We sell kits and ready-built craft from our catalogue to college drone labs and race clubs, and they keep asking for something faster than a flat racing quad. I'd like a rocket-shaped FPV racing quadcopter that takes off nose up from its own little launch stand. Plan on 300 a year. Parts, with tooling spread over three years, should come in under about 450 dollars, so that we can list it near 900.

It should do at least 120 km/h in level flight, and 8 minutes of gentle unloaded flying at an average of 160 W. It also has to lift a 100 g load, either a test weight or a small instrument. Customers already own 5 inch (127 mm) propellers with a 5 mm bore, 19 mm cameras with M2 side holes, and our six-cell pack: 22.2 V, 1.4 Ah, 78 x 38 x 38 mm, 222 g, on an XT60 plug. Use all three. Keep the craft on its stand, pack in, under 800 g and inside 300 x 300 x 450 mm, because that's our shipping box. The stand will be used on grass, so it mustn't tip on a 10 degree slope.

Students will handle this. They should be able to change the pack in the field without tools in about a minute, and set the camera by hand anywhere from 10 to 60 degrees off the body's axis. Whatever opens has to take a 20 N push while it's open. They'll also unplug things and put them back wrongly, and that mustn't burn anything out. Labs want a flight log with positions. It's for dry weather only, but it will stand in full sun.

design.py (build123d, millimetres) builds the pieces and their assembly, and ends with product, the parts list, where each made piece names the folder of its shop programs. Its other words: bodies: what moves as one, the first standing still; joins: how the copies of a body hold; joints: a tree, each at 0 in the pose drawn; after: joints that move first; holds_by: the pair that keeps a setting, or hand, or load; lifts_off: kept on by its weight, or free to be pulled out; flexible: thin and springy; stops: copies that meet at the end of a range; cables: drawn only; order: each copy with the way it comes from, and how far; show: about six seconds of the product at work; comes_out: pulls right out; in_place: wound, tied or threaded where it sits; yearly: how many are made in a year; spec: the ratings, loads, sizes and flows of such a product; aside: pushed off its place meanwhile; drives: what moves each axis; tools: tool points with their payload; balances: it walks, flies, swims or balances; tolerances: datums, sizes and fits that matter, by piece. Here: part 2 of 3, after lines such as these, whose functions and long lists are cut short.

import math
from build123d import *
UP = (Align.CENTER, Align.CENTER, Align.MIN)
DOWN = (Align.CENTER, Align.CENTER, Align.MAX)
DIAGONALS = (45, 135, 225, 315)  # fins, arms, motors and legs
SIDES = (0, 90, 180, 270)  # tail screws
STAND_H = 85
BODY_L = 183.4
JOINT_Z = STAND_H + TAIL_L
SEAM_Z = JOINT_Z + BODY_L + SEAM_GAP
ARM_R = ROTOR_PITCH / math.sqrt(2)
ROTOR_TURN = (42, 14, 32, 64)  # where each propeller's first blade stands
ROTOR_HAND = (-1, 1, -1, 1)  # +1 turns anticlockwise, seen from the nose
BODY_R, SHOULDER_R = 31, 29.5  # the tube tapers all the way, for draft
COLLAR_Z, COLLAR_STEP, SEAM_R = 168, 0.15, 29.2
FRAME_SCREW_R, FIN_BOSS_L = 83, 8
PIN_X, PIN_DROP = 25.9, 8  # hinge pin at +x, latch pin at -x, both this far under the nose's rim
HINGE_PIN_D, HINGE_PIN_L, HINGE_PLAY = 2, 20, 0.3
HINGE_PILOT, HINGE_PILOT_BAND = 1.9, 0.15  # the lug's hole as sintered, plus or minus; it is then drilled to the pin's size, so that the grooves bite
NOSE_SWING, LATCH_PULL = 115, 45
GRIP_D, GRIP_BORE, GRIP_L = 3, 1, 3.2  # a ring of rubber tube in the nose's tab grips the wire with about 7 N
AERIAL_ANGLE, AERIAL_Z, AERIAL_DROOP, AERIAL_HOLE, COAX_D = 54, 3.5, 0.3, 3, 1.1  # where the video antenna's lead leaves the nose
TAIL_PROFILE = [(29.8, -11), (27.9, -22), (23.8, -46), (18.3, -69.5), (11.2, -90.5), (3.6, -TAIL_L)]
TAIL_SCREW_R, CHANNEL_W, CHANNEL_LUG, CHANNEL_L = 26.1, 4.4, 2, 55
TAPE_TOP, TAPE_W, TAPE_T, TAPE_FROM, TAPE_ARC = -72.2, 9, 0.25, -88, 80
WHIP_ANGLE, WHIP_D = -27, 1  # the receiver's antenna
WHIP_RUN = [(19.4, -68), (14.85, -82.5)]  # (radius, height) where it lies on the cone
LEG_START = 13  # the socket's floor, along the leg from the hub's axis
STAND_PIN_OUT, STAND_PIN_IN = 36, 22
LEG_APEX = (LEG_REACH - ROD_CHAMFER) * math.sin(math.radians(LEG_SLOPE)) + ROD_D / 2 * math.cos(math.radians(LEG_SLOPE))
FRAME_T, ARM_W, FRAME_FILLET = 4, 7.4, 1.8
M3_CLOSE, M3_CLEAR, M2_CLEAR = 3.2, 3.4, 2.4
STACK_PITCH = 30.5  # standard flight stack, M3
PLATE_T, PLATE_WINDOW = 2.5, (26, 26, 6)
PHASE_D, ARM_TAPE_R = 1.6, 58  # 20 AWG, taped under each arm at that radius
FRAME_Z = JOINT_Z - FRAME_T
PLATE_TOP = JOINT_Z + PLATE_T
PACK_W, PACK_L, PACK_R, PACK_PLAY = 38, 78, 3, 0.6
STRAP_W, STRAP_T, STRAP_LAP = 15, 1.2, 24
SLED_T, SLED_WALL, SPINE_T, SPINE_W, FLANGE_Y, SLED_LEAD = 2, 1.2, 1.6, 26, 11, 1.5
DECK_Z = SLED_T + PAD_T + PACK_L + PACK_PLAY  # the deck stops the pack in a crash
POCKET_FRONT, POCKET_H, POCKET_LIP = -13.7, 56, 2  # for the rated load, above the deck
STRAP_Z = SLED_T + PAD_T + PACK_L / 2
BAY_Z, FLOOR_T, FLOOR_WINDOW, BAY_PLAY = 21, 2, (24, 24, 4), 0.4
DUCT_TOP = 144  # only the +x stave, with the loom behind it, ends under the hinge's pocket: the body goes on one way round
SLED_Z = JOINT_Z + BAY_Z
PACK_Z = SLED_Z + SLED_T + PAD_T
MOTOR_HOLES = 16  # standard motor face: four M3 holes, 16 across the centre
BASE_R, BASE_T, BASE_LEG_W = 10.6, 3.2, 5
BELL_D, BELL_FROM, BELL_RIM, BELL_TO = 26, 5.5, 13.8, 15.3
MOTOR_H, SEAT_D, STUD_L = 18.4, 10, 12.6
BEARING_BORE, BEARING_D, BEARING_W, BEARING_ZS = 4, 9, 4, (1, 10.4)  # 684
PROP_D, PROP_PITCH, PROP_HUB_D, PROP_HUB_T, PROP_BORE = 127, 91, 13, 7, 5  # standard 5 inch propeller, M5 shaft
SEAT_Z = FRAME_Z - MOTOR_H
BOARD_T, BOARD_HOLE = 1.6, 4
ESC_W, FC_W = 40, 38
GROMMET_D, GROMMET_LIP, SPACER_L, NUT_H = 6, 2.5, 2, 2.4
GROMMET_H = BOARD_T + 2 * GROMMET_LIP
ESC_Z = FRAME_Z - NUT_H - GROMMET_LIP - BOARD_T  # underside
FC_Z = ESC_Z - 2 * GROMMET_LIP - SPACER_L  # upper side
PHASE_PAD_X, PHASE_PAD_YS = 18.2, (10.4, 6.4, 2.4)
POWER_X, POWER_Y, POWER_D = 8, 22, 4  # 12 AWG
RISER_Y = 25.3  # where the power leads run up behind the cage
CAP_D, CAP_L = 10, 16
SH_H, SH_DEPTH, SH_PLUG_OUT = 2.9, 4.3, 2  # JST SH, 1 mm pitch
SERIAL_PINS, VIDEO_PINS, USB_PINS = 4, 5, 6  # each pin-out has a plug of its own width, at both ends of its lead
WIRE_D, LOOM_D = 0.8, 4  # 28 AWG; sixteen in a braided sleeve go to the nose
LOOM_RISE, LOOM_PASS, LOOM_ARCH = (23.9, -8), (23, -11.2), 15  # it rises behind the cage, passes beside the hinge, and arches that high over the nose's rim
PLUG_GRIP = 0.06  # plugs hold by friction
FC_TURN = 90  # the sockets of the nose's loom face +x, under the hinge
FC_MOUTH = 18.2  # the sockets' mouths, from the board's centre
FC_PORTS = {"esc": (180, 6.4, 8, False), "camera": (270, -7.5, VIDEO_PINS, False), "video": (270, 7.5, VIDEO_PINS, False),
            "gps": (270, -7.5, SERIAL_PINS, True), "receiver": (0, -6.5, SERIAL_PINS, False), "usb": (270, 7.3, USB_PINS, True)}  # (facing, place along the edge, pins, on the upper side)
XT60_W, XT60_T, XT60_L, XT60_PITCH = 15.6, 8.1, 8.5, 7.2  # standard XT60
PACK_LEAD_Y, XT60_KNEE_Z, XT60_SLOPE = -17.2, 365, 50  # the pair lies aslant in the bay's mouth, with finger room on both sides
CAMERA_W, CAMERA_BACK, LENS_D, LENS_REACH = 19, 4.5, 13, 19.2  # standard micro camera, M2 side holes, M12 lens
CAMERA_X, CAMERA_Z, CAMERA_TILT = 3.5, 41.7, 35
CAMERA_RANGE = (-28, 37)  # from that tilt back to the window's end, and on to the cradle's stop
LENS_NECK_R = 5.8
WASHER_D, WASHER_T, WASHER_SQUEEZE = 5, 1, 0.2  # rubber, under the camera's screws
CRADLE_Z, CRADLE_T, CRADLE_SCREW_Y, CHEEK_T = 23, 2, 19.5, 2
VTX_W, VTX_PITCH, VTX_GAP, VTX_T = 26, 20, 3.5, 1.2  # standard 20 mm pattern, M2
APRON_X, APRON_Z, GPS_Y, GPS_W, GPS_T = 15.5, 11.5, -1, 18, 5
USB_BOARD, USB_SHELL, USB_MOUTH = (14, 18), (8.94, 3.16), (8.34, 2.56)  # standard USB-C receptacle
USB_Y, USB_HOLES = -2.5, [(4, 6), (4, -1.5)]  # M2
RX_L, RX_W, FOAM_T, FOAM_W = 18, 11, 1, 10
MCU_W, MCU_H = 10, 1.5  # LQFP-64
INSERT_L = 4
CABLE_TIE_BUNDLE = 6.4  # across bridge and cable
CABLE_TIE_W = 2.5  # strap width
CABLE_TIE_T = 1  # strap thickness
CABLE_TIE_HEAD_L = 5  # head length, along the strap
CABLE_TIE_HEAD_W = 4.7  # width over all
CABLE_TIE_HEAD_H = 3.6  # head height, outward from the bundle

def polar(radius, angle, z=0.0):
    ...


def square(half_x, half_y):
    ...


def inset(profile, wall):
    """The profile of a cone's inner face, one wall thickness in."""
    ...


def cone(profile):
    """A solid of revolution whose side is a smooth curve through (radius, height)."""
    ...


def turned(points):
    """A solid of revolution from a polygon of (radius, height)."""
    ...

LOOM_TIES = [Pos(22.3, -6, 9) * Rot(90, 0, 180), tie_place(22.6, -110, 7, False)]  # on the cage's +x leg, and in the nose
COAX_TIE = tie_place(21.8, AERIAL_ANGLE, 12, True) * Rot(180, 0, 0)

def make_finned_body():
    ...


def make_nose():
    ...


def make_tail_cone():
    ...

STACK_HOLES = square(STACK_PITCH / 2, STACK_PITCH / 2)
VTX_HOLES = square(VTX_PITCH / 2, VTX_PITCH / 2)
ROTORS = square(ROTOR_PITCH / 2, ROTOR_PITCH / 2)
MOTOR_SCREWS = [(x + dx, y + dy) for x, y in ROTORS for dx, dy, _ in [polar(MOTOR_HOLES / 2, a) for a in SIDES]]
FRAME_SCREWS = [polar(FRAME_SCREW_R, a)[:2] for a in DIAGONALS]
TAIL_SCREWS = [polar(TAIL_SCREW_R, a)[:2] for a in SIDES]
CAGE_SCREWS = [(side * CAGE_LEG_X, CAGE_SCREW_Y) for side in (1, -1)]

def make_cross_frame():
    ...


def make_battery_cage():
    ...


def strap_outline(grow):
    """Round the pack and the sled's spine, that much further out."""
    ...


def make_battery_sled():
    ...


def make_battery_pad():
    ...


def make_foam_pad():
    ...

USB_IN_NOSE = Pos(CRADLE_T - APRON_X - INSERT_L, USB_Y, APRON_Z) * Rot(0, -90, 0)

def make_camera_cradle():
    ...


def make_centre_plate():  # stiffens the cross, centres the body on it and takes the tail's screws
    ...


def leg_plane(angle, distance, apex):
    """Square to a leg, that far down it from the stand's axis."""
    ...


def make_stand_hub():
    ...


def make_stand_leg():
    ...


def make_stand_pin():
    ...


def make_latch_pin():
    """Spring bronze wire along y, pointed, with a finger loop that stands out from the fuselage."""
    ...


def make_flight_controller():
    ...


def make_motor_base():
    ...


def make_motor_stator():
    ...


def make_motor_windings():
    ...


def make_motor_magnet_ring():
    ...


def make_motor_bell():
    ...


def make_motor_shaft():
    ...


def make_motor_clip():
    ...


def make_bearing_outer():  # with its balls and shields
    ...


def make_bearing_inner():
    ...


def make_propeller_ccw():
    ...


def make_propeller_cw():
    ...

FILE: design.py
# Bought: electrics


def socket_shell(pins):
    """JST SH side-entry socket: its mouth is at x = 0 and faces +x; the key keeps the plug one way up."""
    with BuildPart() as socket:
        Box(SH_DEPTH, pins + 2, SH_H, align=(Align.MAX, Align.CENTER, Align.MIN))
        with Locations((0, 0, 0.5)):
            Box(3, pins + 0.8, 1.9, align=(Align.MAX, Align.CENTER, Align.MIN), mode=Mode.SUBTRACT)
        with Locations((0, pins / 2 + 0.4, 0.5)):
            Box(3, 0.5, 0.6, align=(Align.MAX, Align.MAX, Align.MIN))
    return socket.part


def make_signal_socket():
    return socket_shell(SERIAL_PINS)


def make_video_socket():
    return socket_shell(VIDEO_PINS)


def make_adapter_socket():
    return socket_shell(USB_PINS)


def make_harness_socket():
    return socket_shell(8)


def plug_shell(pins):
    with BuildPart() as plug:
        with Locations((0, 0, 0.5)):
            Box(3, pins + 0.8 + PLUG_GRIP, 1.9, align=(Align.MAX, Align.CENTER, Align.MIN))
        with Locations((0, pins / 2 + 0.4, 0.5)):
            Box(3, 1, 0.6, align=(Align.MAX, Align.CENTER, Align.MIN), mode=Mode.SUBTRACT)
        with Locations((0, 0, 0.2)):
            Box(SH_PLUG_OUT, pins + 2, SH_H - 0.3, align=(Align.MIN, Align.CENTER, Align.MIN))
    return plug.part


def make_signal_plug():
    return plug_shell(SERIAL_PINS)


def make_video_plug():
    return plug_shell(VIDEO_PINS)


def make_adapter_plug():
    return plug_shell(USB_PINS)


def make_harness_plug():
    return plug_shell(8)


def port(x, y, z, facing, hanging=False):
    """The place of a socket and its plug: the mouth's point on the board, the way it faces, and whether it hangs under the board."""
    return Pos(x, y, z) * Rot(0, 0, facing) * Rot(180 * hanging, 0, 0)


def fc_port(name):
    facing, along, _, upper = FC_PORTS[name]
    x, y, _ = polar(FC_MOUTH, facing)
    return Rot(0, 0, FC_TURN) * port(along if facing % 180 else x, y if facing % 180 else along, FC_Z if upper else FC_Z - BOARD_T, facing, not upper)


ESC_PORT = Rot(0, 0, FC_TURN) * port(-FC_MOUTH, FC_PORTS["esc"][1], 0, 180, True)
CAMERA_PORT = Pos(-4, 0, -CAMERA_BACK - 1.5) * Rot(0, 90, 0)
VTX_PORT = port(0, -VTX_W / 2, 0, 270, True)
GPS_PORT = port(0, -GPS_W / 2, 1, 270)
USB_PORT = port(0, -USB_BOARD[1] / 2, 1, 270)
RX_PORT = port(RX_L / 2 - 3, 0, 1, 0)


def make_speed_controller():
    with BuildPart() as esc:
        with BuildSketch():
            RectangleRounded(ESC_W, ESC_W, (ESC_W - STACK_PITCH) / 2)
            with Locations((POWER_X, POWER_Y - 2), (-POWER_X, POWER_Y - 2)):
                RectangleRounded(7, 9, 2)  # battery tabs
            with Locations(*STACK_HOLES):
                Circle(BOARD_HOLE / 2, mode=Mode.SUBTRACT)
        extrude(amount=BOARD_T)
        with Locations((0, 0, BOARD_T)):
            with GridLocations(5, 4.4, 6, 4):
                Box(3.3, 3.3, 0.9, align=UP)  # 24 MOSFETs
        with Locations(*[(sx * PHASE_PAD_X, sy * y) for y in PHASE_PAD_YS for sx, sy in square(1, 1)]):
            Box(3, 2.8, 0.1, align=DOWN)  # the phase pads face the tail, where the iron reaches them
        with GridLocations(7.5, 14, 3, 2):
            Box(4, 4, 0.9, align=DOWN)  # processors and gate drivers
        with Locations((0, 15)):
            with GridLocations(3, 0, 6, 1):
                Box(1.6, 3.2, 1.4, align=DOWN)  # ceramic capacitors
        with Locations(ESC_PORT):
            add(socket_shell(8))
    return esc.part


def make_processor():
    with BuildPart() as chip:
        Box(MCU_W, MCU_W, MCU_H, align=UP)
        chamfer(chip.edges().filter_by(Axis.Z), 0.4)
        with PolarLocations(0, 2, 0, 180):
            Box(MCU_W + 2, 7.8, 0.3, align=UP)  # the rows of leads
    return chip.part


def make_capacitor():
    with BuildPart() as can:
        Cylinder(CAP_D / 2, CAP_L)
        fillet(can.edges().filter_by(GeomType.CIRCLE), 0.8)
    return can.part


def make_grommet():
    with BuildPart() as grommet:
        Cylinder(GROMMET_D / 2, GROMMET_H, align=UP)
        with BuildSketch(Plane.XY.offset(GROMMET_LIP)):
            Circle(GROMMET_D)
            Circle(BOARD_HOLE / 2, mode=Mode.SUBTRACT)
        extrude(amount=BOARD_T, mode=Mode.SUBTRACT)
        Cylinder(1.5, GROMMET_H, align=UP, mode=Mode.SUBTRACT)
    return grommet.part


def sleeve(outside, bore, length):
    with BuildPart() as tube:
        Cylinder(outside / 2, length, align=UP)
        Cylinder(bore / 2, length, align=UP, mode=Mode.SUBTRACT)
    return tube.part


def make_battery():
    with BuildPart() as pack:
        with BuildSketch():
            RectangleRounded(PACK_W, PACK_W, PACK_R)
        extrude(amount=PACK_L)
        fillet(pack.edges().filter_by(Plane.XY), 1.5)
    return pack.part


def make_battery_strap():
    with BuildPart() as strap:
        with BuildSketch():
            add(strap_outline(STRAP_T))
            add(strap_outline(0), mode=Mode.SUBTRACT)
            with Locations((-PACK_W / 2 - STRAP_T, 0)):
                Rectangle(STRAP_T, STRAP_LAP, align=(Align.MAX, Align.CENTER))  # the hook-and-loop lap
        extrude(amount=STRAP_W / 2, both=True)
    return strap.part


def make_arm_tape():  # wound round an arm and its three wires
    side = [(ARM_W / 2, FRAME_T), (ARM_W / 2, 0), (1.4 * PHASE_D, -PHASE_D - 0.1)]
    with BuildPart() as tape:
        with BuildSketch(Plane.YZ):
            inside = Polygon(*side, *[(-y, z) for y, z in reversed(side)], align=None)
            offset(amount=TAPE_T)
            add(inside, mode=Mode.SUBTRACT)
        extrude(amount=TAPE_W / 2, both=True)
    return tape.part


def xt60_outline(wall):
    """The keyed outline of an XT60 housing: two corners are cut off."""
    x, y, cut = XT60_W / 2 - wall, XT60_T / 2 - wall, 2.4
    with BuildSketch() as outline:
        Polygon((-x, -y), (x - cut, -y), (x, cut - y), (x, y - cut), (x - cut, y), (-x, y), align=None)
    return outline.sketch


def make_power_plug():
    with BuildPart() as plug:
        extrude(xt60_outline(0), amount=2 * XT60_L - 1)
        extrude(Pos(0, 0, XT60_L - 1) * xt60_outline(0.9), amount=XT60_L, mode=Mode.SUBTRACT)
    return plug.part


def make_battery_socket():
    with BuildPart() as socket:
        extrude(xt60_outline(0), amount=XT60_L)
        extrude(xt60_outline(0.9 - PLUG_GRIP / 2), amount=-XT60_L)
    return socket.part


def make_cable_tie_tie():
    r = CABLE_TIE_BUNDLE / 2
    with BuildPart() as tie:
        with Locations((-r - CABLE_TIE_T / 2, 0, -r - CABLE_TIE_HEAD_H / 2)):
            Box(CABLE_TIE_HEAD_L, CABLE_TIE_HEAD_W, CABLE_TIE_HEAD_H)
            fillet(tie.edges().filter_by(Axis.Z), CABLE_TIE_HEAD_L / 5)
            fillet(tie.faces().sort_by(Axis.Z)[0].edges(), CABLE_TIE_T / 3)
            Box(CABLE_TIE_T * 2, CABLE_TIE_W + 0.6, CABLE_TIE_HEAD_H, mode=Mode.SUBTRACT)  # the slot for the tail
            Box(CABLE_TIE_T, CABLE_TIE_W, CABLE_TIE_HEAD_H)  # the tail, cut flush
        with BuildSketch(Plane.XZ):  # the strap leaves the head sideways and comes back down into it
            Circle(r + CABLE_TIE_T)
            with Locations((-(r + CABLE_TIE_T) / 2, -(r + CABLE_TIE_T) / 2)):
                Rectangle(r + CABLE_TIE_T, r + CABLE_TIE_T)
            Circle(r, mode=Mode.SUBTRACT)
            with Locations((-r / 2, -r / 2)):
                Rectangle(r, r, mode=Mode.SUBTRACT)
        extrude(amount=CABLE_TIE_W / 2, both=True)
    return tie.part


def make_camera():
    with BuildPart() as camera:
        with BuildSketch(Plane.XY.offset(-CAMERA_BACK)):
            RectangleRounded(CAMERA_W, CAMERA_W, 4.5)
        extrude(amount=CAMERA_BACK + 2.5)
        add(turned([(0, 0), (9.3, 0), (9.3, 3), (8.2, 7), (7.4, 8), (7.4, 10), (LENS_NECK_R, 10.6), (LENS_NECK_R, LENS_REACH - 4.5), (LENS_D / 2, LENS_REACH - 3.5), (LENS_D / 2, LENS_REACH - 0.4),
                    (LENS_D / 2 - 0.4, LENS_REACH), (LENS_D / 2 - 1.2, LENS_REACH), (LENS_D / 2 - 1.2, LENS_REACH - 1.5), (0, LENS_REACH - 1.5)]))
        with Locations(CAMERA_PORT):
            Box(SH_DEPTH - 0.2, VIDEO_PINS + 1.8, SH_H - 0.2, align=(Align.MAX, Align.CENTER, Align.MIN), mode=Mode.SUBTRACT)
            add(socket_shell(VIDEO_PINS))
        for side in (1, -1):
            with Locations(Plane.XZ.offset(side * CAMERA_W / 2)):
                Cylinder(1, 9, mode=Mode.SUBTRACT)
    return camera.part


def make_camera_lens():
    with BuildPart() as lens:
        with BuildSketch(Plane.XZ):
            with BuildLine():
                Polyline((0, LENS_REACH), (0, LENS_REACH - 1.5), (LENS_D / 2 - 1.2, LENS_REACH - 1.5), (LENS_D / 2 - 1.2, LENS_REACH - 0.9))
                TangentArc((0, LENS_REACH), (LENS_D / 2 - 1.2, LENS_REACH - 0.9), tangent=(1, 0))
            make_face()
        revolve()
    return lens.part


def make_video_transmitter():
    with BuildPart() as vtx:
        with BuildSketch():
            RectangleRounded(VTX_W, VTX_W, 3)
            with Locations(*VTX_HOLES):
                Circle(M2_CLEAR / 2, mode=Mode.SUBTRACT)
        extrude(amount=VTX_T)
        Box(22, 13, 2.4, align=DOWN)  # screening can
        with Locations((0, 0, VTX_T)):
            with GridLocations(2.6, 0, 5, 1):
                Box(1.2, 11, 4, align=UP)  # cooling fins
        with Locations((2, VTX_W / 2 - 2.5)):
            Cylinder(1.2, 2, align=DOWN)  # U.FL antenna socket
        with Locations(VTX_PORT):
            add(socket_shell(VIDEO_PINS))
    return vtx.part


def make_satellite_module():
    with BuildPart() as gps:
        with BuildSketch():
            RectangleRounded(GPS_W, GPS_W, 1.5)
        extrude(amount=1)
        with BuildSketch(Plane.XY.offset(1)):
            with Locations((0, 2.3)):
                RectangleRounded(GPS_W - 5.4, GPS_W - 5.4, 1.5)  # patch antenna
        extrude(amount=GPS_T - 1)
        with Locations(GPS_PORT):
            add(socket_shell(SERIAL_PINS))
    return gps.part


def make_usb_adapter():  # its mouth faces out of the opened nose
    mouth = Plane((-USB_BOARD[0] / 2 - 1, 3, 1 + USB_SHELL[1] / 2), x_dir=(0, 1, 0), z_dir=(1, 0, 0))
    with BuildPart() as adapter:
        with BuildSketch():
            RectangleRounded(*USB_BOARD, 1.5)
            with Locations(*USB_HOLES):
                Circle(M2_CLEAR / 2, mode=Mode.SUBTRACT)
        extrude(amount=1)
        with BuildSketch(mouth):
            SlotOverall(*USB_SHELL)
        extrude(amount=7.35)
        with BuildSketch(mouth):
            SlotOverall(*USB_MOUTH)
            Rectangle(6.7, 0.7, mode=Mode.SUBTRACT)  # the tongue
        extrude(amount=6.2, mode=Mode.SUBTRACT)
        with Locations(USB_PORT):
            add(socket_shell(USB_PINS))
    return adapter.part


def make_receiver():
    with BuildPart() as receiver:
        Box(RX_L, RX_W, 1, align=UP)
        with Locations((-3.5, 0, 1)):
            Box(8, 8, 1.6, align=UP)  # screening can
        with Locations(RX_PORT):
            add(socket_shell(SERIAL_PINS))
    return receiver.part


def make_antenna_sleeve():
    with BuildPart() as dipole:
        add(turned([(0, 0), (1.3, 0), (1.3, 2), (2.5, 3), (2.5, 14), (1.6, 15), (1.6, 20), (0, 20)]))
    return dipole.part


def make_antenna_tape():
    with BuildPart() as tape:
        add(cone(inset(TAIL_PROFILE, -TAPE_T)))
        top, foot = [Vector(polar(r, WHIP_ANGLE, z)) for r, z in WHIP_RUN]
        with Locations(Plane(top, z_dir=foot - top)):  # the ridge over the antenna
            Cylinder(WHIP_D / 2 + TAPE_T + 0.1, (foot - top).length, align=UP)
            Cylinder(WHIP_D / 2 + 0.1, (foot - top).length, align=UP, mode=Mode.SUBTRACT)
        add(cone(TAIL_PROFILE), mode=Mode.SUBTRACT)
        with BuildSketch(Plane.XZ.rotated((0, 0, TAPE_FROM))):
            with Locations((BODY_R / 2, TAPE_TOP - TAPE_W / 2)):
                Rectangle(BODY_R - 2, TAPE_W)
        revolve(revolution_arc=TAPE_ARC, mode=Mode.INTERSECT)
    return tape.part


# Bought: fasteners


def socket_screw(d, length, head, high, key, button=False):
    with BuildPart() as screw:
        edge = [(head / 2, 0.25), (head / 2 - 0.25, 0.66), (0.75 * key, high)] if button else [(head / 2, 0.9 * high), (head / 2 - 0.1 * high, high)]
        add(turned([(0, -length), (0.38 * d, -length), (d / 2, 0.12 * d - length), (d / 2, 0), (head / 2, 0), *edge, (0, high)]))
        with BuildSketch(Plane.XY.offset(high)):
            RegularPolygon(key / 2, 6, major_radius=False)
        extrude(amount=-0.6 * high, mode=Mode.SUBTRACT)
    return screw.part


def hex_nut(d, flats, high, collar=0):
    with BuildPart() as nut:
        with BuildSketch():
            RegularPolygon(flats / 2, 6, major_radius=False)
        extrude(amount=high)
        add(turned([(0, 0), (flats / 2 - 0.1, 0), (flats * 0.6, 0.1 * flats), (flats * 0.6, high - 0.1 * flats), (flats / 2 - 0.1, high), (0, high)]), mode=Mode.INTERSECT)
        if collar:
            add(turned([(0, high), (0.47 * flats, high), (0.47 * flats, high + collar / 2), (0.4 * flats, high + collar), (0, high + collar)]))
        Cylinder(d / 2, high + collar, align=UP, mode=Mode.SUBTRACT)
    return nut.part


def make_insert(d):
    with BuildPart() as insert:
        Cylinder((d + 1) / 2, INSERT_L, align=DOWN)
        Cylinder(d / 2, INSERT_L, align=DOWN, mode=Mode.SUBTRACT)
    return insert.part


def make_hinge_pin():  # ISO 8742; the grooves' crests, 2.15 across, bite into the nose's lug and are left off
    with BuildPart() as pin:
        Cylinder(HINGE_PIN_D / 2, HINGE_PIN_L, align=UP)
        chamfer(pin.edges().filter_by(GeomType.CIRCLE), 0.2)
        with BuildSketch(Plane.XY.offset(HINGE_PIN_L / 3)):
            with PolarLocations(HINGE_PIN_D / 2, 3):
                RegularPolygon(0.2, 4)
        extrude(amount=HINGE_PIN_L / 3, mode=Mode.SUBTRACT)
    return pin.part


# Places
FLIP = Rot(180, 0, 0)
NOSE = Pos(0, 0, SEAM_Z)
CAMERA = NOSE * Pos(CAMERA_X, 0, CAMERA_Z) * Rot(0, -CAMERA_TILT, 0)
CHEEKS = [CAMERA * Pos(0, s * (CAMERA_W / 2 + CHEEK_T), 0) * Rot(-90 * s, 0, 0) for s in (1, -1)]
VTX = NOSE * Pos(0, 0, CRADLE_Z - VTX_GAP - VTX_T)
GPS_PAD = NOSE * Pos(APRON_X, GPS_Y, APRON_Z) * Rot(0, 90, 0)  # +x faces the sky in fast flight
GPS = GPS_PAD * Pos(0, 0, FOAM_T) * Rot(0, 0, -90)
USB = NOSE * USB_IN_NOSE
XT60_WAY = Vector(0, *polar(1, XT60_SLOPE)[:2])
XT60_KNEE = Vector(0, PACK_LEAD_Y, XT60_KNEE_Z)
XT60 = Location(Plane(XT60_KNEE + XT60_WAY * (XT60_L + 4.8), x_dir=(1, 0, 0), z_dir=-XT60_WAY))
FC = Pos(0, 0, FC_Z) * Rot(0, 0, FC_TURN) * FLIP
MCU = FC * Pos(0, 0, BOARD_T)
RX_PAD = MCU * Pos(0, 0, MCU_H)
RX = RX_PAD * Pos(0, 0, FOAM_T)
ESC = Pos(0, 0, ESC_Z)
MOTORS = [Pos(x, y, FRAME_Z) * FLIP for x, y in ROTORS]
BELLS = [Pos(x, y, FRAME_Z) * Rot(0, 0, turn) * FLIP for (x, y), turn in zip(ROTORS, ROTOR_TURN)]
PROPS = [Pos(x, y, SEAT_Z) * Rot(0, 0, turn) for (x, y), turn in zip(ROTORS, ROTOR_TURN)]
LEADS = ("camera", "video", "gps", "receiver", "usb")
SIGNAL_PORTS = [fc_port(name) for name in LEADS]
UNIT_PORTS = [CAMERA * CAMERA_PORT, VTX * VTX_PORT, GPS * GPS_PORT, RX * RX_PORT, USB * USB_PORT]
HARNESS_PORTS = [fc_port("esc"), ESC * ESC_PORT]
TIES = [Pos(0, 0, JOINT_Z) * LOOM_TIES[0], NOSE * LOOM_TIES[1], NOSE * COAX_TIE]
DIPOLE = Location(Plane((19, 49, 334), z_dir=(0, 0.47, -0.88)))

if __name__ == "__main__":
    leg, foam, grommet, tie = make_stand_leg(), make_foam_pad(), make_grommet(), make_cable_tie_tie()
    base, stator, windings, magnets = make_motor_base(), make_motor_stator(), make_motor_windings(), make_motor_magnet_ring()
    bell, shaft, clip, outer, inner = make_motor_bell(), make_motor_shaft(), make_motor_clip(), make_bearing_outer(), make_bearing_inner()
    cw, ccw = make_propeller_cw(), make_propeller_ccw()
    spacer, washer, arm_tape = sleeve(GROMMET_D, M3_CLOSE, SPACER_L), sleeve(WASHER_D, 2, WASHER_T), make_arm_tape()
    signal_socket, signal_plug, harness_plug = make_signal_socket(), make_signal_plug(), make_harness_plug()
    video_socket, video_plug, adapter_plug = make_video_socket(), make_video_plug(), make_adapter_plug()
    m3x7, m3x8, m3x30 = [socket_screw(3, length, 5.7, 1.65, 2, button=True) for length in (7, 8, 30)]
    m2x5, m2x6, m2x10 = [socket_screw(2, length, 3.8, 2, 1.5) for length in (5, 6, 10)]
    prop_nut, jam_nut, lock_nut = hex_nut(5, 8, 3.4, 1.6), hex_nut(3, 5.5, NUT_H), hex_nut(3, 5.5, NUT_H, 1.6)
    insert_m3, insert_m2 = make_insert(3), make_insert(2)
    assembly = Compound(children=[
        Pos(0, 0, STAND_H) * make_stand_hub(),  # Stand hub-1
        *[Location(leg_plane(a, LEG_START, LEG_APEX)) * leg for a in DIAGONALS],  # Stand leg
        Pos(0, 0, STAND_H - STAND_PIN_IN) * make_stand_pin(),  # Stand pin-1
        Pos(0, 0, JOINT_Z) * make_finned_body(),  # Finned body-1
        Pos(0, 0, JOINT_Z) * make_tail_cone(),  # Tail cone-1
        NOSE * make_nose(),  # Nose-1
        Pos(PIN_X, HINGE_PIN_L / 2, SEAM_Z - PIN_DROP) * Rot(90, 0, 0) * make_hinge_pin(),  # Hinge pin-1
        Pos(-PIN_X, 0, SEAM_Z - PIN_DROP) * make_latch_pin(),  # Latch pin-1
        Pos(-PIN_X, GRIP_L / 2, SEAM_Z - PIN_DROP) * Rot(90, 0, 0) * sleeve(GRIP_D, GRIP_BORE, GRIP_L),  # Latch grip-1
        Pos(0, 0, FRAME_Z) * make_cross_frame(),  # Cross frame-1
        *[Pos(x, y, JOINT_Z) * FLIP * insert_m3 for x, y in FRAME_SCREWS],  # Frame insert
        *[Pos(x, y, FRAME_Z) * FLIP * m3x8 for x, y in FRAME_SCREWS],  # Frame screw
        Pos(0, 0, JOINT_Z) * make_centre_plate(),  # Centre plate-1
        *[Pos(x, y, JOINT_Z - CHANNEL_LUG) * FLIP * m2x5 for x, y in TAIL_SCREWS],  # Tail screw
        *[at * base for at in MOTORS],  # Motor base
        *[at * stator for at in MOTORS],  # Motor stator
        *[at * windings for at in MOTORS],  # Motor windings
        *[at * Pos(0, 0, z) * outer for at in MOTORS for z in BEARING_ZS],  # Motor bearing outer ring
        *[at * Pos(0, 0, z) * inner for at in BELLS for z in BEARING_ZS],  # Motor bearing inner ring
        *[at * magnets for at in BELLS],  # Motor magnet ring
        *[at * bell for at in BELLS],  # Motor bell
        *[at * shaft for at in BELLS],  # Motor shaft
        *[at * Pos(0, 0, BEARING_ZS[0] - 0.6) * clip for at in BELLS],  # Motor clip

        *[Pos(x, y, JOINT_Z) * m3x7 for x, y in MOTOR_SCREWS],  # Motor screw
        *[at * cw for at, hand in zip(PROPS, ROTOR_HAND) if hand < 0],  # Propeller CW
        *[at * ccw for at, hand in zip(PROPS, ROTOR_HAND) if hand > 0],  # Propeller CCW
        *[at * Pos(0, 0, -PROP_HUB_T) * FLIP * prop_nut for at in PROPS],  # Propeller nut
        *[Pos(x, y, PLATE_TOP) * m3x30 for x, y in STACK_HOLES],  # Stack screw
        *[Pos(x, y, FRAME_Z) * FLIP * jam_nut for x, y in STACK_HOLES],  # Stack nut
        *[Pos(x, y, z - GROMMET_LIP) * grommet for z in (ESC_Z, FC_Z - BOARD_T) for x, y in STACK_HOLES],  # Stack grommet
        *[Pos(x, y, FC_Z + GROMMET_LIP) * spacer for x, y in STACK_HOLES],  # Stack spacer
        *[Pos(x, y, FC_Z - BOARD_T - GROMMET_LIP) * FLIP * lock_nut for x, y in STACK_HOLES],  # Stack lock nut
        ESC * make_speed_controller(),  # Speed controller-1
        Pos(0, 0, ESC_Z + BOARD_T + 0.9 + CAP_D / 2) * Rot(90, 0, 0) * make_capacitor(),  # Capacitor-1
        FC * make_flight_controller(),  # Flight controller-1
        MCU * make_processor(),  # Processor-1
        HARNESS_PORTS[0] * make_harness_socket(),  # Harness socket-1
        *[at * harness_plug for at in HARNESS_PORTS],  # Harness plug
        *[at * video_socket for at in SIGNAL_PORTS[:2]],  # Video socket
        *[at * video_plug for at in SIGNAL_PORTS[:2] + UNIT_PORTS[:2]],  # Video plug
        *[at * signal_socket for at in SIGNAL_PORTS[2:4]],  # Signal socket
        *[at * signal_plug for at in SIGNAL_PORTS[2:4] + UNIT_PORTS[2:4]],  # Signal plug
        SIGNAL_PORTS[4] * make_adapter_socket(),  # Adapter socket-1
        *[at * adapter_plug for at in (SIGNAL_PORTS[4], UNIT_PORTS[4])],  # Adapter plug
        *[Rot(0, 0, a) * Pos(ARM_TAPE_R, 0, FRAME_Z) * arm_tape for a in DIAGONALS],  # Arm tape
        Pos(0, 0, JOINT_Z) * make_battery_cage(),  # Battery cage-1
        *[Pos(x, y, PLATE_TOP) * FLIP * insert_m2 for x, y in CAGE_SCREWS],  # Cage insert
        *[Pos(x, y, FRAME_Z) * FLIP * m2x10 for x, y in CAGE_SCREWS],  # Cage screw
        Pos(0, 0, SLED_Z) * make_battery_sled(),  # Battery sled-1
        Pos(0, 0, SLED_Z + SLED_T) * make_battery_pad(),  # Battery pad-1
        Pos(0, 0, PACK_Z) * make_battery(),  # Battery-1
        Pos(0, 0, SLED_Z + STRAP_Z) * make_battery_strap(),  # Battery strap-1
        *[at * tie for at in TIES],  # Cable tie
        XT60 * Pos(0, 0, 1 - 2 * XT60_L) * make_power_plug(),  # Power plug-1
        XT60 * make_battery_socket(),  # Battery socket-1
        NOSE * Pos(0, 0, CRADLE_Z) * make_camera_cradle(),  # Camera cradle-1
        *[NOSE * Pos(0, s * CRADLE_SCREW_Y, CRADLE_Z + CRADLE_T) * FLIP * insert_m2 for s in (1, -1)],  # Cradle insert
        *[NOSE * Pos(0, s * CRADLE_SCREW_Y, CRADLE_Z) * FLIP * m2x6 for s in (1, -1)],  # Cradle screw
        CAMERA * make_camera(),  # Camera-1
        CAMERA * make_camera_lens(),  # Camera lens-1
        *[at * washer for at in CHEEKS],  # Camera washer
        *[at * Pos(0, 0, WASHER_T - WASHER_SQUEEZE) * m2x6 for at in CHEEKS],  # Camera screw
        VTX * make_video_transmitter(),  # Video transmitter-1
        *[VTX * Pos(x, y, VTX_T) * FLIP * insert_m2 for x, y in VTX_HOLES],  # Transmitter insert
        *[VTX * Pos(x, y, 0) * FLIP * m2x6 for x, y in VTX_HOLES],  # Transmitter screw
        *[at * foam for at in (GPS_PAD, RX_PAD)],  # Foam pad
        GPS * make_satellite_module(),  # Satellite module-1
        RX * make_receiver(),  # Receiver-1
        USB * make_usb_adapter(),  # USB adapter-1
        *[USB * Pos(x, y) * insert_m2 for x, y in USB_HOLES],  # Adapter insert
        *[USB * Pos(x, y, 1) * m2x5 for x, y in USB_HOLES],  # Adapter screw
        Pos(0, 0, JOINT_Z) * make_antenna_tape(),  # Antenna tape-1
        DIPOLE * make_antenna_sleeve(),  # Video antenna-1
    ])


def rounded(radius, *corners):
    """A way through (body, point) corners, each rounded to that radius, as (body, point, direction)."""
    points = [Vector(p) for _, p in corners]
    ways = [(b - a).normalized() for a, b in zip(points, points[1:])]
    through = [(corners[0][0], points[0], ways[0])]
    for (body, _), at, before, after in zip(corners[1:], points[1:], ways, ways[1:]):
        half = math.radians(before.get_angle(after)) / 2
        run = radius * math.tan(half)
        crown = [(body, at + (after - before).normalized() * radius * (1 / math.cos(half) - 1), before + after)] if half > 0.6 else []
        through += [(body, at - before * run, before), *crown, (body, at + after * run, after)] if run > 0.3 else [(body, at, before + after)]
    through.append((corners[-1][0], points[-1], ways[-1]))
    return [p for k, p in enumerate(through) if k in (0, len(through) - 1) or min((p[1] - through[j][1]).length for j in (k - 1, -1)) > 0.5]


def laid(d, finish, through):
    return {"d": d, "finish": finish, "through": [[body, [round(v, 2) for v in at], [round(v, 3) for v in way.normalized()]] for body, at, way in through]}


def cable(d, finish, *corners):
    """A cable whose bends have a little over three diameters' radius."""
    return laid(d, finish, rounded(3.2 * d, *corners))


def on(body, *points):
    return [(body, p) for p in points]


def plug_end(place, out=0.0, across=0.0):
    """Where the wires leave a signal plug, or a point that far in front of it."""
    return (place * Pos(SH_PLUG_OUT + out, across, SH_H / 2)).position


def in_groove(tie, d, along):
    """A point of the cable that a tie binds to its bridge."""
    return (tie * Pos((d - CABLE_TIE_BUNDLE) / 2, along)).position


def phase_wire(sx, sy, k):
    """One of a motor's three wires: round the frame screw's head, under the arm's tape, through the fairing, to its pad under the speed controller."""
    row, aside, drop, lane = ((-1.7, -4, 0, 19.3), (0, 3.9, 1.6, 20.1), (1.7, 4, 0, 21))[k]
    pad_y, under_arm, under_board = PHASE_PAD_YS[(0, 2, 1)[k]], FRAME_Z - PHASE_D / 2 - 0.05, ESC_Z - PHASE_D / 2 - 0.15
    arm = lambda r, t, z: ((r + t) / math.sqrt(2), (r - t) / math.sqrt(2), z)
    points = [arm(ARM_R - 7.5, row, FRAME_Z - 3.7), arm(ARM_R - 10, row, FRAME_Z - 3.7), *[arm(FRAME_SCREW_R + r, aside, under_arm - drop) for r in (2, -1.5)],
              arm(75, row, under_arm - drop), arm(69, row, under_arm), arm(46, row, under_arm), arm(32, row, under_board - drop),
              (lane, lane - row * math.sqrt(2), under_board - drop), (lane, pad_y + 3.5, under_board - drop), (PHASE_PAD_X, pad_y, under_board)]
    return cable(PHASE_D, "black silicone", *on("craft", *[(sx * x, sy * y, z) for x, y, z in points]))


# The loom is tied to the cage and in the nose. From the body's rim to the nose's tie it is 46 long, of which the open nose needs 40.
LOOM = rounded(3.05 * LOOM_D,
               *on("craft", in_groove(TIES[0], LOOM_D, 4), in_groove(TIES[0], LOOM_D, -4), (*LOOM_RISE, SLED_Z + 4), (*LOOM_RISE, JOINT_Z + DUCT_TOP - 2), (*LOOM_PASS, JOINT_Z + DUCT_TOP + 14)),
               *on("nose", (*LOOM_PASS, SEAM_Z + LOOM_ARCH), (8.5, -21.5, SEAM_Z + LOOM_ARCH), in_groove(TIES[1], LOOM_D, 8), in_groove(TIES[1], LOOM_D, -4)))


def in_loom(n):
    """The way of the nth wire in the loom's sleeve: five lie in the core, and eleven round them."""
    side, last, through = Vector(polar(0.68, 360 / 5 * n) if n < 5 else polar(1.45, 360 / 11 * n)), LOOM[0][2], []
    for body, at, way in LOOM:
        if last.get_angle(way) > 0.01:
            side = side.rotate(Axis((0, 0, 0), last.cross(way)), last.get_angle(way))
        through.append((body, at + side, way))
        last = way
    return through


def nose_lead(lead, k, *in_nose):
    """Four wires from the flight controller up past the speed controller, through the loom, and on to their unit in the nose."""
    wires = []
    shift = FC_PORTS[LEADS[k]][2] % 2 / 2  # the last of five ways is empty, and the outer two of six
    for n, (way, colour) in enumerate(LEAD_WIRES, 4 * lead):
        across, shared = way - shift, in_loom(n)
        (_, foot, rise), (_, head, onward) = shared[0], shared[-1]
        start = plug_end(SIGNAL_PORTS[k], 0, across)
        turn = plug_end(SIGNAL_PORTS[k], 2.8 if start.Z > FC_Z else 3.8, across)
        crossing = [(21.3, 3, FRAME_Z - 1 + way), (21.3, -3, FRAME_Z + way)] if start.Y > 0 else []
        spread = plug_end(UNIT_PORTS[k], 0, way) - plug_end(UNIT_PORTS[k])
        below = rounded(3.2 * WIRE_D, *on("craft", start, turn, (turn.X, turn.Y, ESC_Z + 2), *crossing, foot - rise * 5, foot))
        above = rounded(3.2 * WIRE_D, *on("nose", head, head + onward * 3, *[Vector(p) + spread for p in in_nose]),
                        *on("nose" if k else "camera", plug_end(UNIT_PORTS[k], 3.2, across), plug_end(UNIT_PORTS[k], 0, across)))
        wires.append(laid(WIRE_D, colour, below[:-1] + shared + above[1:]))
    return wires


def power_lead(side):
    """From its tab on the speed controller up behind the cage, through its clips, and in a bow over the sled's handle to the plug, which folds back over the rim."""
    x, plug, slope = side * XT60_PITCH / 2, (XT60 * Pos(0, 0, 1 - 2 * XT60_L)).position, math.radians(XT60_SLOPE)
    rise = [(side * POWER_X, y, z) for y, z in ((POWER_Y, ESC_Z + BOARD_T), (POWER_Y, PLATE_TOP), (RISER_Y, SLED_Z - 4), (RISER_Y, SLED_Z + 4))]
    bow = [(x, RISER_Y, plug.Z + (RISER_Y - plug.Y) * math.tan(slope)), (x, plug.Y, plug.Z)]
    return laid(POWER_D, "black braid", rounded((RISER_Y - plug.Y) / (1 + math.sin(slope)), *on("craft", *rise, (x, RISER_Y, SLED_Z + 28), *bow)))


def battery_lead(side, finish):
    beside = Vector(side * XT60_PITCH / 2, 0)
    return cable(POWER_D, finish, *on("sled", *[beside + p for p in ((0, PACK_LEAD_Y, PACK_Z + PACK_L), XT60_KNEE, (XT60 * Pos(0, 0, XT60_L)).position)]))


def receiver_wire(across, colour):
    ends = [plug_end(at, out, across) for at, out in ((SIGNAL_PORTS[3], 0), (SIGNAL_PORTS[3], 3), (UNIT_PORTS[3], 3), (UNIT_PORTS[3], 0))]
    return cable(WIRE_D, colour, *on("craft", *ends[:2], (ends[1].X, ends[1].Y - 1, 167.5), (ends[2].X, 15.5, 167.5), *ends[2:]))


def video_coax():
    """All of it swings with the nose: from the transmitter down through its tie, out through the nose's wall, to the dipole."""
    plug, tied = (VTX * Pos(2, VTX_W / 2 - 1.3, -1.2)).position, in_groove(TIES[2], COAX_D, 0)
    in_hole = lambda r: polar(r, AERIAL_ANGLE, SEAM_Z + AERIAL_Z + AERIAL_DROOP * (SEAM_R - r))
    return cable(COAX_D, "black plastic", *on("nose", plug, (plug.X, tied.Y, plug.Z), (tied.X, tied.Y, plug.Z + 2), in_hole(math.hypot(tied.X, tied.Y)), in_hole(SEAM_R + 3),
                                              polar(SEAM_R + 3, AERIAL_ANGLE, SEAM_Z - 6), DIPOLE.position))


def numbered(name, *numbers):
    return [f"{name}-{n}" for n in numbers]


def four(name):
    return numbered(name, 1, 2, 3, 4)


def stator_parts(n):
    return [f"Motor {p}-{n}" for p in ("base", "stator", "windings")] + numbered("Motor bearing outer ring", 2 * n - 1, 2 * n)


def rotor_parts(n):
    return [f"Motor {p}-{n}" for p in ("bell", "magnet ring", "shaft", "clip")] + numbered("Motor bearing inner ring", 2 * n - 1, 2 * n)


def tapped(d, pitch, start, end, male=False):
    return {"male": male, "d": d, "pitch": pitch, "from": list(start), "to": list(end)}


def put(copies, way=None, travel=30):
    return {"put": copies if isinstance(copies, list) else [copies], **({"from": list(way), "travel": travel} if way else {})}


def facing(place):
    return [round(v, 4) for v in place.x_axis.direction]


MOTOR = "brushless outrunner motor 2107, 1960 KV, 25.2 V, 40 A, shaft 5"
CAMERA_UNIT = "FPV micro camera 19 mm, M12 lens, 5 V 0.6 W"
SHELL = {"material": "ASA", "finish": "#262628 plastic"}  # moulded: with their tools spread over three years, body and tail cost a third of what they do sintered
PRINT = {"material": "PA12", "finish": "#262628 plastic"}
PROPELLERS = ["Propeller CW-1", "Propeller CCW-1", "Propeller CW-2", "Propeller CCW-2"]
ABOVE, BELOW = (0, 0, 1), (0, 0, -1)
ROTOR_NUMBERS = (1, 2, 3, 4)
SIGNAL_SOCKETS = [*numbered("Video socket", 1, 2), *numbered("Signal socket", 1, 2), "Adapter socket-1"]
BOARD_PLUGS = [*numbered("Video plug", 1, 2), *numbered("Signal plug", 1, 2), "Adapter plug-1"]
UNIT_PLUGS = [*numbered("Video plug", 3, 4), *numbered("Signal plug", 3, 4), "Adapter plug-2"]
SIGNAL_UNITS = ["Camera-1", "Video transmitter-1", "Satellite module-1", "Receiver-1", "USB adapter-1"]
LEAD_WIRES = [(-1.5, "red plastic"), (-0.5, "black plastic"), (0.5, "yellow plastic"), (1.5, "white plastic")]
CAMERA_PARTS = ["Camera-1", "Camera lens-1", "Video plug-3", *numbered("Camera screw", 1, 2)]
NOSE_PARTS = ["Nose-1", "Hinge pin-1", "Latch grip-1", "Camera cradle-1", "Video transmitter-1", "Video antenna-1", "Satellite module-1", "Foam pad-1", "USB adapter-1",
              *[c for name in ("Cradle insert", "Cradle screw", "Adapter insert", "Adapter screw", "Camera washer") for c in numbered(name, 1, 2)],
              *four("Transmitter insert"), *four("Transmitter screw"), "Video plug-4", "Signal plug-3", "Adapter plug-2", *numbered("Cable tie", 2, 3)]
NOSE_OPEN = {c: [70, 0, 160] for c in NOSE_PARTS + CAMERA_PARTS}
SPIN = lambda turns: {f"rotor {n}": 360 * turns for n in ROTOR_NUMBERS}

product = {
    "name": "Shaped FPV racing quadcopter",
    "yearly": 300,
    "pieces": {
        "Stand hub": {"folder": "stand_hub", **PRINT},
        "Stand leg": {"folder": "stand_leg", "material": "aluminium 6061-T6", "finish": "#6e6660 anodised aluminium"},
        "Stand pin": {"folder": "stand_pin", "material": "aluminium 6061-T6", "finish": "#6e6660 anodised aluminium"},
        "Finned body": {"folder": "finned_body", **SHELL},
        "Tail cone": {"folder": "tail_cone", **SHELL},
        "Nose": {"folder": "nose", **PRINT},
        "Camera cradle": {"folder": "camera_cradle", **PRINT},
        "Latch pin": {"folder": "latch_pin", "material": "phosphor bronze", "finish": "bronze"},
        "Cross frame": {"folder": "cross_frame", "material": "aluminium 7075-T6", "finish": "black anodised"},
        "Centre plate": {"folder": "centre_plate", "material": "aluminium 6061-T6", "finish": "black anodised",
                         "threads": [tapped(2, 0.4, (x, y, 0), (x, y, PLATE_T)) for x, y in TAIL_SCREWS]},
        "Battery cage": {"folder": "battery_cage", **PRINT},
        "Battery sled": {"folder": "battery_sled", **PRINT},
        "Battery pad": {"folder": "battery_pad", "material": "rubber EPDM", "finish": "black rubber"},
        "Foam pad": {"folder": "foam_pad", "material": "foam", "finish": "grey foam"},
        "Flight controller": {"folder": "flight_controller", "material": "FR4", "finish": "green plastic"},
        "Motor base": {"bought": MOTOR, "material": "aluminium 7075", "finish": "#45484b anodised aluminium", "grams": 2.2,
                       "threads": [tapped(3, 0.5, polar(MOTOR_HOLES / 2, a), polar(MOTOR_HOLES / 2, a, BASE_T)) for a in SIDES]},
        "Motor stator": {"bought": MOTOR, "material": "silicon steel", "finish": "dark green paint", "grams": 7.2},
        "Motor windings": {"bought": MOTOR, "material": "copper", "finish": "copper", "grams": 5.8},
        "Motor bearing outer ring": {"bought": MOTOR, "material": "bearing steel", "finish": "steel", "grams": 0.7},
        "Motor bearing inner ring": {"bought": MOTOR, "material": "bearing steel", "finish": "steel", "grams": 0.3},
        "Motor magnet ring": {"bought": MOTOR, "material": "steel with NdFeB magnets", "finish": "black paint", "grams": 9},
        "Motor bell": {"bought": MOTOR, "material": "aluminium 7075", "finish": "#8a8d90 anodised aluminium", "grams": 1.9},
        "Motor shaft": {"bought": MOTOR, "material": "stainless steel", "finish": "steel", "grams": 3.8, "threads": [tapped(5, 0.8, (0, 0, MOTOR_H), (0, 0, MOTOR_H + STUD_L), True)]},
        "Motor clip": {"bought": MOTOR, "material": "spring steel", "finish": "steel", "grams": 0.1},
        "Propeller CW": {"bought": "propeller 5 x 3.6 inch, three blades, clockwise, bore 5", "material": "PC", "finish": "#ff6a1e plastic", "grams": 3.8},
        "Propeller CCW": {"bought": "propeller 5 x 3.6 inch, three blades, anticlockwise, bore 5", "material": "PC", "finish": "#ff6a1e plastic", "grams": 3.8},
        "Propeller nut": {"bought": "low nylon-insert lock nut M5, DIN 985", "material": "steel", "finish": "zinc steel", "grams": 1.2, "threads": [tapped(5, 0.8, (0, 0, 0), (0, 0, 5))]},
        "Hinge pin": {"bought": "grooved pin ISO 8742 2 x 20, centre grooves, hardened to 40 to 48 HRC", "material": "alloy steel", "finish": "blackened steel", "grams": 0.5},  # it bears the open nose's stop
        "Latch grip": {"bought": "nitrile rubber tube, bore 1, outside 3, cut 3.2 long", "material": "rubber NBR", "finish": "black rubber", "grams": 0.02},
        # Liquid thread lock crazes ASA and ABS, so the screws beside them have a nylon patch
        "Motor screw": {"bought": "button-head motor screw M3 x 7, for 4 mm arms, thread lock", "material": "steel 10.9", "finish": "blackened steel", "grams": 0.6,
                        "threads": [tapped(3, 0.5, (0, 0, 0), (0, 0, -7), True)]},  # sold with the motors; an 8 mm screw would end 0.3 from the windings
        "Frame screw": {"bought": "ISO7380 M3x8, nylon patch lock"},
        **{name: {"bought": "ISO4762 M2x5, nylon patch lock"} for name in ("Tail screw", "Adapter screw")},
        **{name: {"bought": "ISO4762 M2x6, nylon patch lock"} for name in ("Cradle screw", "Camera screw", "Transmitter screw")},
        "Cage screw": {"bought": "ISO4762 M2x10, nylon patch lock"},
        "Stack screw": {"bought": "ISO7380 M3x30"},
        "Stack nut": {"bought": "ISO4032 M3"},
        "Stack lock nut": {"bought": "ISO10511 M3"},
        "Frame insert": {"bought": "INSERT M3x4"},
        **{name: {"bought": "INSERT M2x4"} for name in ("Cage insert", "Cradle insert", "Transmitter insert", "Adapter insert")},
        "Camera washer": {"bought": "rubber washer M2, 2 x 5 x 1, 70 Shore A", "material": "rubber EPDM", "finish": "black rubber", "grams": 0.02},
        "Stack grommet": {"bought": "flight stack damping grommet M3, for a 4 mm hole", "material": "silicone", "finish": "#2a9fd0 rubber", "grams": 0.13},
        "Stack spacer": {"bought": "round spacer M3 x 2, bore 3.2, outside 6, nylon", "material": "pa6", "finish": "natural white nylon", "grams": 0.046},
        "Speed controller": {"bought": "four-channel brushless speed controller, sensorless, 12.6 to 25.2 V, 4 x 45 A, 30.5 mm pattern", "material": "FR4", "finish": "#20262a plastic", "grams": 14},
        "Capacitor": {"bought": "low-ESR electrolytic capacitor 470 uF 35 V, 10 x 16", "material": "aluminium", "finish": "#3a2a20 plastic", "grams": 2.2},
        "Processor": {"bought": "microcontroller STM32F405RGT6, 168 MHz, LQFP-64", "material": "epoxy", "finish": "black plastic", "grams": 0.35},
        "Harness socket": {"bought": "JST SM08B-SRSS-TB socket, 8 pins", "material": "PA6", "finish": "ivory plastic", "grams": 0.2},
        "Signal socket": {"bought": "JST SM04B-SRSS-TB socket, 4 pins", "material": "PA6", "finish": "ivory plastic", "grams": 0.1},
        "Video socket": {"bought": "JST SM05B-SRSS-TB socket, 5 pins", "material": "PA6", "finish": "ivory plastic", "grams": 0.12},
        "Adapter socket": {"bought": "JST SM06B-SRSS-TB socket, 6 pins", "material": "PA6", "finish": "ivory plastic", "grams": 0.15},
        "Harness plug": {"bought": "JST SHR-08V-S-B plug, 8 pins", "material": "PBT", "finish": "white plastic", "grams": 0.15},
        "Signal plug": {"bought": "JST SHR-04V-S-B plug, 4 pins", "material": "PBT", "finish": "white plastic", "grams": 0.08},
        "Video plug": {"bought": "JST SHR-05V-S-B plug, 5 pins", "material": "PBT", "finish": "white plastic", "grams": 0.1},
        "Adapter plug": {"bought": "JST SHR-06V-S-B plug, 6 pins", "material": "PBT", "finish": "white plastic", "grams": 0.12},
        "Battery": {"bought": "lithium polymer battery 6S, 22.2 V, 1.4 Ah, 120 C, 78 x 38 x 38", "material": "lithium polymer", "finish": "#9aa0a6 plastic", "grams": 222},
        "Battery strap": {"bought": "hook-and-loop battery strap 15 x 200", "material": "fabric", "finish": "#b02020 fabric", "grams": 3.5},
        "Cable tie": {"bought": "cable tie 2.5 x 100, nylon, 80 N", "material": "pa66", "finish": "black plastic", "grams": 0.3, "flexible": True},
        "Power plug": {"bought": "XT60 male plug, 60 A", "material": "PA6", "finish": "#f2c200 plastic", "grams": 3.4},
        "Battery socket": {"bought": "XT60 female socket, 60 A", "material": "PA6", "finish": "#f2c200 plastic", "grams": 3.6},
        "Camera": {"bought": CAMERA_UNIT, "material": "ABS", "finish": "black plastic", "grams": 7.5,
                   "threads": [tapped(2, 0.4, (0, s * CAMERA_W / 2, 0), (0, s * (CAMERA_W / 2 - 4.5), 0)) for s in (1, -1)]},
        "Camera lens": {"bought": CAMERA_UNIT, "material": "glass", "finish": "clear", "grams": 0.5},
        "Video transmitter": {"bought": "video transmitter 5.8 GHz, 400 mW, 5 V 2.5 W, 20 mm pattern", "material": "FR4", "finish": "#a02028 paint", "grams": 7},
        "Video antenna": {"bought": "sleeve dipole antenna 5.8 GHz, on coaxial lead with U.FL plug", "material": "PVC", "finish": "black plastic", "grams": 1.2},
        "Satellite module": {"bought": "GNSS module with patch antenna, 18 x 18, 5 V 0.2 W", "material": "FR4", "finish": "#c9b89a plastic", "grams": 5},
        "Receiver": {"bought": "radio receiver 2.4 GHz with wire antenna, 5 V 0.4 W", "material": "FR4", "finish": "#20262a plastic", "grams": 1.2},
        "USB adapter": {"bought": "USB-C adapter board for flight controllers, with JST SH socket, 5 V", "material": "FR4", "finish": "#20262a plastic", "grams": 1.6},
        **{name: {"bought": "adhesive cloth tape, 9 wide", "material": "fabric", "finish": "#161616 fabric", "grams": 0.1} for name in ("Antenna tape", "Arm tape")},
    },
    "bodies": {
        "stand": ["Stand hub-1", "Stand pin-1", *four("Stand leg")],
        "craft": ["Finned body-1", "Tail cone-1", "Cross frame-1", "Centre plate-1", "Processor-1", "Speed controller-1", "Capacitor-1",
                  "Flight controller-1", "Harness socket-1", "Receiver-1", "Foam pad-2", "Antenna tape-1", "Cable tie-1", *SIGNAL_SOCKETS,
                  "Battery cage-1", *numbered("Cage insert", 1, 2), *numbered("Cage screw", 1, 2),
                  *[c for name in ("Frame insert", "Frame screw", "Tail screw", "Stack screw", "Stack nut", "Stack spacer", "Stack lock nut", "Arm tape") for c in four(name)],
                  *numbered("Stack grommet", *range(1, 9)), *numbered("Harness plug", 1, 2), *BOARD_PLUGS, "Signal plug-4", *numbered("Motor screw", *range(1, 17)),
                  *[c for n in ROTOR_NUMBERS for c in stator_parts(n)]],
        **{f"rotor {n}": [*rotor_parts(n), PROPELLERS[n - 1], f"Propeller nut-{n}"] for n in ROTOR_NUMBERS},
        "nose": NOSE_PARTS,
        "camera": CAMERA_PARTS,
        "latch": ["Latch pin-1"],
        "sled": ["Battery sled-1", "Battery pad-1", "Battery-1", "Battery strap-1", "Battery socket-1", "Power plug-1"],
    },
    "joins": [
        *[[c, "Stand hub-1", "glue"] for c in ("Stand pin-1", *four("Stand leg"))],
        ["Hinge pin-1", "Nose-1", "press"], ["Latch grip-1", "Nose-1", "glue"],
        # The knurled inserts are melted in with a hot tip
        *[[c, "Finned body-1", "press"] for c in four("Frame insert")],
        *[[c, "Battery cage-1", "press"] for c in numbered("Cage insert", 1, 2)],
        *[[c, "Nose-1", "press"] for c in numbered("Cradle insert", 1, 2)],
        *[[c, "Camera cradle-1", "press"] for c in (*four("Transmitter insert"), *numbered("Adapter insert", 1, 2))],
        *[[c, "Flight controller-1", "solder"] for c in ("Processor-1", "Harness socket-1", *SIGNAL_SOCKETS)],
        *[[f"Motor bell-{n}", f"Motor shaft-{n}", "press"] for n in ROTOR_NUMBERS], ["Camera lens-1", "Camera-1", "glue"],
        # Plugs go in and out by hand and hold by their contacts' friction
        *[[plug, socket, "press"] for plug, socket in zip(BOARD_PLUGS + UNIT_PLUGS, SIGNAL_SOCKETS + SIGNAL_UNITS)],
        ["Harness plug-1", "Harness socket-1", "press"], ["Harness plug-2", "Speed controller-1", "press"], ["Battery socket-1", "Power plug-1", "press"],
        ["Capacitor-1", "Speed controller-1", "glue"],  # bedded in silicone, with its leads soldered to the battery tabs
        # Pads and tape are self-adhesive
        ["Battery pad-1", "Battery sled-1", "glue"], ["Antenna tape-1", "Tail cone-1", "glue"], *[[c, "Cross frame-1", "glue"] for c in four("Arm tape")],
        *[[f"Foam pad-{n}", c, "glue"] for n, pair in enumerate((("Camera cradle-1", "Satellite module-1"), ("Processor-1", "Receiver-1")), 1) for c in pair],
        ["Battery strap-1", "Battery-1", "tie"], ["Battery strap-1", "Battery sled-1", "tie"],  # drawn tight and closed by its hooks and loops
        ["Cable tie-1", "Battery cage-1", "tie"], *[[c, "Nose-1", "tie"] for c in numbered("Cable tie", 2, 3)],
    ],
    "joints": [
        # The craft sits loose on the stand's pin; once off it, it flies free in all six ways
        {"name": "lift-off", "type": "turn-slide", "on": "stand", "moves": "craft", "at": [0, 0, STAND_H], "axis": [0, 0, 1], "range": [0, 120], "lifts_off": True, "comes_out": True},
        *[{"name": f"rotor {n}", "type": "hinge", "on": "craft", "moves": f"rotor {n}", "at": [x, y, FRAME_Z - BELL_TO / 2], "axis": [0, 0, hand]}
          for n, (x, y), hand in zip(ROTOR_NUMBERS, ROTORS, ROTOR_HAND)],
        {"name": "latch", "type": "slide", "on": "craft", "moves": "latch", "at": [-PIN_X, 0, SEAM_Z - PIN_DROP], "axis": [0, -1, 0], "range": [0, LATCH_PULL], "comes_out": True,
         "holds_by": ["Latch pin-1", "Latch grip-1"]},
        {"name": "nose hinge", "type": "hinge", "on": "craft", "moves": "nose", "at": [PIN_X, 0, SEAM_Z - PIN_DROP], "axis": [0, 1, 0], "range": [0, NOSE_SWING], "after": {"latch": LATCH_PULL},
         "holds_by": "hand"},  # shut, the latch holds it; open, it lies past centre on its stop
        {"name": "camera tilt", "type": "hinge", "on": "nose", "moves": "camera", "at": [CAMERA_X, 0, SEAM_Z + CAMERA_Z], "axis": [0, -1, 0], "range": list(CAMERA_RANGE),
         "holds_by": ["Camera screw-1", "Camera washer-1"]},  # the rubber washers keep the cheeks' friction even; a finger on the lens turns it
        # A pack change: open the nose, pull the XT60 apart, and draw the sled out by its handle
        {"name": "sled", "type": "slide", "on": "craft", "moves": "sled", "at": [0, 0, SLED_Z], "axis": [0, 0, 1], "range": [0, BODY_L - BAY_Z + 5], "comes_out": True,
         "after": {"latch": LATCH_PULL, "nose hinge": NOSE_SWING}, "holds_by": "hand"},  # home, it lies between the cage's floor and the shut nose's stops
    ],
    "stops": [{"joint": "lift-off.slide", "at": 0, "between": ["Tail cone-1", "Stand hub-1"]},
              {"joint": "nose hinge", "at": 0, "between": ["Nose-1", "Finned body-1"]},
              {"joint": "nose hinge", "at": NOSE_SWING, "between": ["Nose-1", "Finned body-1"]},
              {"joint": "sled", "at": 0, "between": ["Battery sled-1", "Battery cage-1"]},
              {"joint": "camera tilt", "at": CAMERA_RANGE[1], "between": ["Camera-1", "Camera cradle-1"]}],
    # 1960 KV is 4.9 mN m an ampere: 20 A lasting, 33 A at full throttle and 30,000 rpm
    "drives": [{"joint": f"rotor {n}", "by": [f"Motor stator-{n}", f"Motor magnet ring-{n}"], "rated": 0.1, "peak": 0.16, "speed": 180000, "brake": False} for n in ROTOR_NUMBERS],
    "tools": [{"on": "Battery sled-1", "at": [0, (POCKET_FRONT + PACK_W / 2) / 2, SLED_Z + DECK_Z + SLED_T + POCKET_H / 2], "payload_kg": 0.1}],  # in the sled's pocket
    "balances": True,
    "tolerances": {"Nose": {"features": [{"at": [PIN_X, 0, -PIN_DROP], "d": HINGE_PILOT, "size": [-HINGE_PILOT_BAND, HINGE_PILOT_BAND]}]}},
    # Rails
    #   22.2 V (25.2 full), 60 A lasting, 132 A peak: battery > XT60 > two 12 AWG leads > speed controller, with the capacitor across its tabs
    #     Current limit: the flight controller reads the pack's current from the speed controller's shunt. It allows 132 A for 5 s in any minute, which warms
    #     plug and leads by about 20 K, and otherwise holds the throttle to 60 A, their rating. The cage and the sled's spine stand between the leads and the pack
    #     As is usual in racing, the pack has no fuse or cut-off of its own
    #     The first plug-in after work on the wires goes through a 1 A current-limiting lead with XT60 ends, which comes in the box
    #   22.2 V, 0.3 A: speed controller > eight-wire harness > 1 A fuse on the flight controller
    #   5 V, 2 A: the flight controller's step-down converter > camera, video transmitter
    #   4.5 V, 0.5 A: the converter or USB, each through a diode > satellite module, receiver, 3.3 V regulator
    #   3.3 V, 0.3 A: the flight controller's regulator > processor, inertial sensor, memory, video overlay
    # Loads and signals
    #   Motors 1 to 4: one 45 A channel of the speed controller each, three 20 AWG wires under the arm; no encoder or brake, the controller reads the induced voltage
    #   Speed controller: four throttle lines, current and telemetry in the harness
    #   Camera: 5 V, ground, video, menu line. Video transmitter: 5 V, ground, video, serial line; coaxial lead to its dipole, tied in the nose
    #   Satellite module and receiver: 4.5 V, ground and a serial pair each; the receiver's wire antenna leaves by a tail slot
    #   Setting up: 5 V, ground and the USB pair from the flight controller to the adapter in the nose, reached with the nose open; it charges nothing
    #   Plugs: four ways for the serial leads, five for the video leads, six for USB, eight for the harness; only leads of like pin-out can change places
    #   The controller watches the pack's voltage. The pack is charged outside, through a balance lead that is left off
    #   Stop: the radio's arming switch and the loss-of-signal failsafe cut the drives; the XT60 isolates the battery
    "cables": [
        *[phase_wire(sx, sy, k) for sx, sy in square(1, 1) for k in range(3)],
        power_lead(1), power_lead(-1), battery_lead(1, "red silicone"), battery_lead(-1, "black silicone"),
        *[cable(0.7, "tin", *on("craft", (s * 2.5, CAP_L / 2, 191), (s * 2.5, CAP_L / 2 + 1.5, 191), (s * 3, 12, 187.6), (s * 5.3, 19, ESC_Z + BOARD_T + 0.35))) for s in (1, -1)],
        *[cable(WIRE_D, "red plastic" if k == 0 else "black plastic" if k == 1 else "white plastic",
                *on("craft", *[plug_end(HARNESS_PORTS[end], out, k - 3.5) for end, out in ((0, 0), (0, 2.6), (1, 2.6), (1, 0))])) for k in range(8)],
        laid(LOOM_D, "black braid", LOOM),
        *nose_lead(0, 0, (-13, -14.5, 407), (12.5, -14.5, 407), (12.5, -3, 407)),
        *nose_lead(1, 1, (-13.8, -18.2, 395.9)),
        *nose_lead(2, 2, (-14, -14.5, 405.5), (14, -14.5, 405.5), (18.9, -8, 405)),
        *nose_lead(3, 4, (-16.5, -17.5, 390)),
        *[receiver_wire(*wire) for wire in LEAD_WIRES],
        video_coax(),
        cable(WHIP_D, "black plastic", *on("craft", (RX * Pos(-RX_L / 2 + 0.7, 4, 1)).position, (4, -8, 160), polar(12, WHIP_ANGLE, 132), polar(20.2, WHIP_ANGLE, 130),
                                           polar(WHIP_RUN[1][0], WHIP_ANGLE, JOINT_Z + WHIP_RUN[1][1]), (11.3, -7, 100), (10.3, -9.8, 80))),
    ],
    "order": [
        put("Stand hub-1"),
        put("Stand pin-1", ABOVE),
        *[put(f"Stand leg-{n}", leg_plane(a, 0, 0).z_dir) for n, a in zip(ROTOR_NUMBERS, DIAGONALS)],
        {"group": "craft", "steps": [
            put("Cross frame-1"),
            *[put(stator_parts(n) + rotor_parts(n), BELOW) for n in ROTOR_NUMBERS],
            put(numbered("Motor screw", *range(1, 17)), ABOVE),
            put("Centre plate-1", ABOVE),
            put(four("Stack screw"), ABOVE, 40), put(four("Stack nut"), BELOW),
            {"group": "cage", "steps": [put("Battery cage-1"), put(numbered("Cage insert", 1, 2), BELOW)]},
            put("@cage", ABOVE), put(numbered("Cage screw", 1, 2), BELOW),
            {"group": "speed controller", "steps": [put("Speed controller-1"), put(four("Stack grommet"), ABOVE), put("Capacitor-1", ABOVE)]},
            put("@speed controller", BELOW, 40),
            {"put": four("Arm tape"), "in_place": "wound"},  # once the motors' wires are soldered, from below
            put(four("Stack spacer"), BELOW),
            {"group": "flight controller", "steps": [put("Flight controller-1"), put(["Processor-1", "Harness socket-1", *numbered("Video socket", 1, 2), "Signal socket-2"], BELOW),
                                                     put(["Signal socket-1", "Adapter socket-1"], ABOVE), put(numbered("Stack grommet", 5, 6, 7, 8), ABOVE)]},
            put("@flight controller", BELOW), put(four("Stack lock nut"), BELOW),
            put(numbered("Harness plug", 1, 2), facing(HARNESS_PORTS[0]), 8),
            put("Foam pad-2", BELOW), put("Receiver-1", BELOW), put("Signal plug-4", facing(UNIT_PORTS[3]), 4),
            *[put(plug, facing(at), 8) for plug, at in zip(BOARD_PLUGS, SIGNAL_PORTS)],
            {"put": ["Cable tie-1"], "in_place": "tied"},  # loom and power leads are snapped into the cage's clips
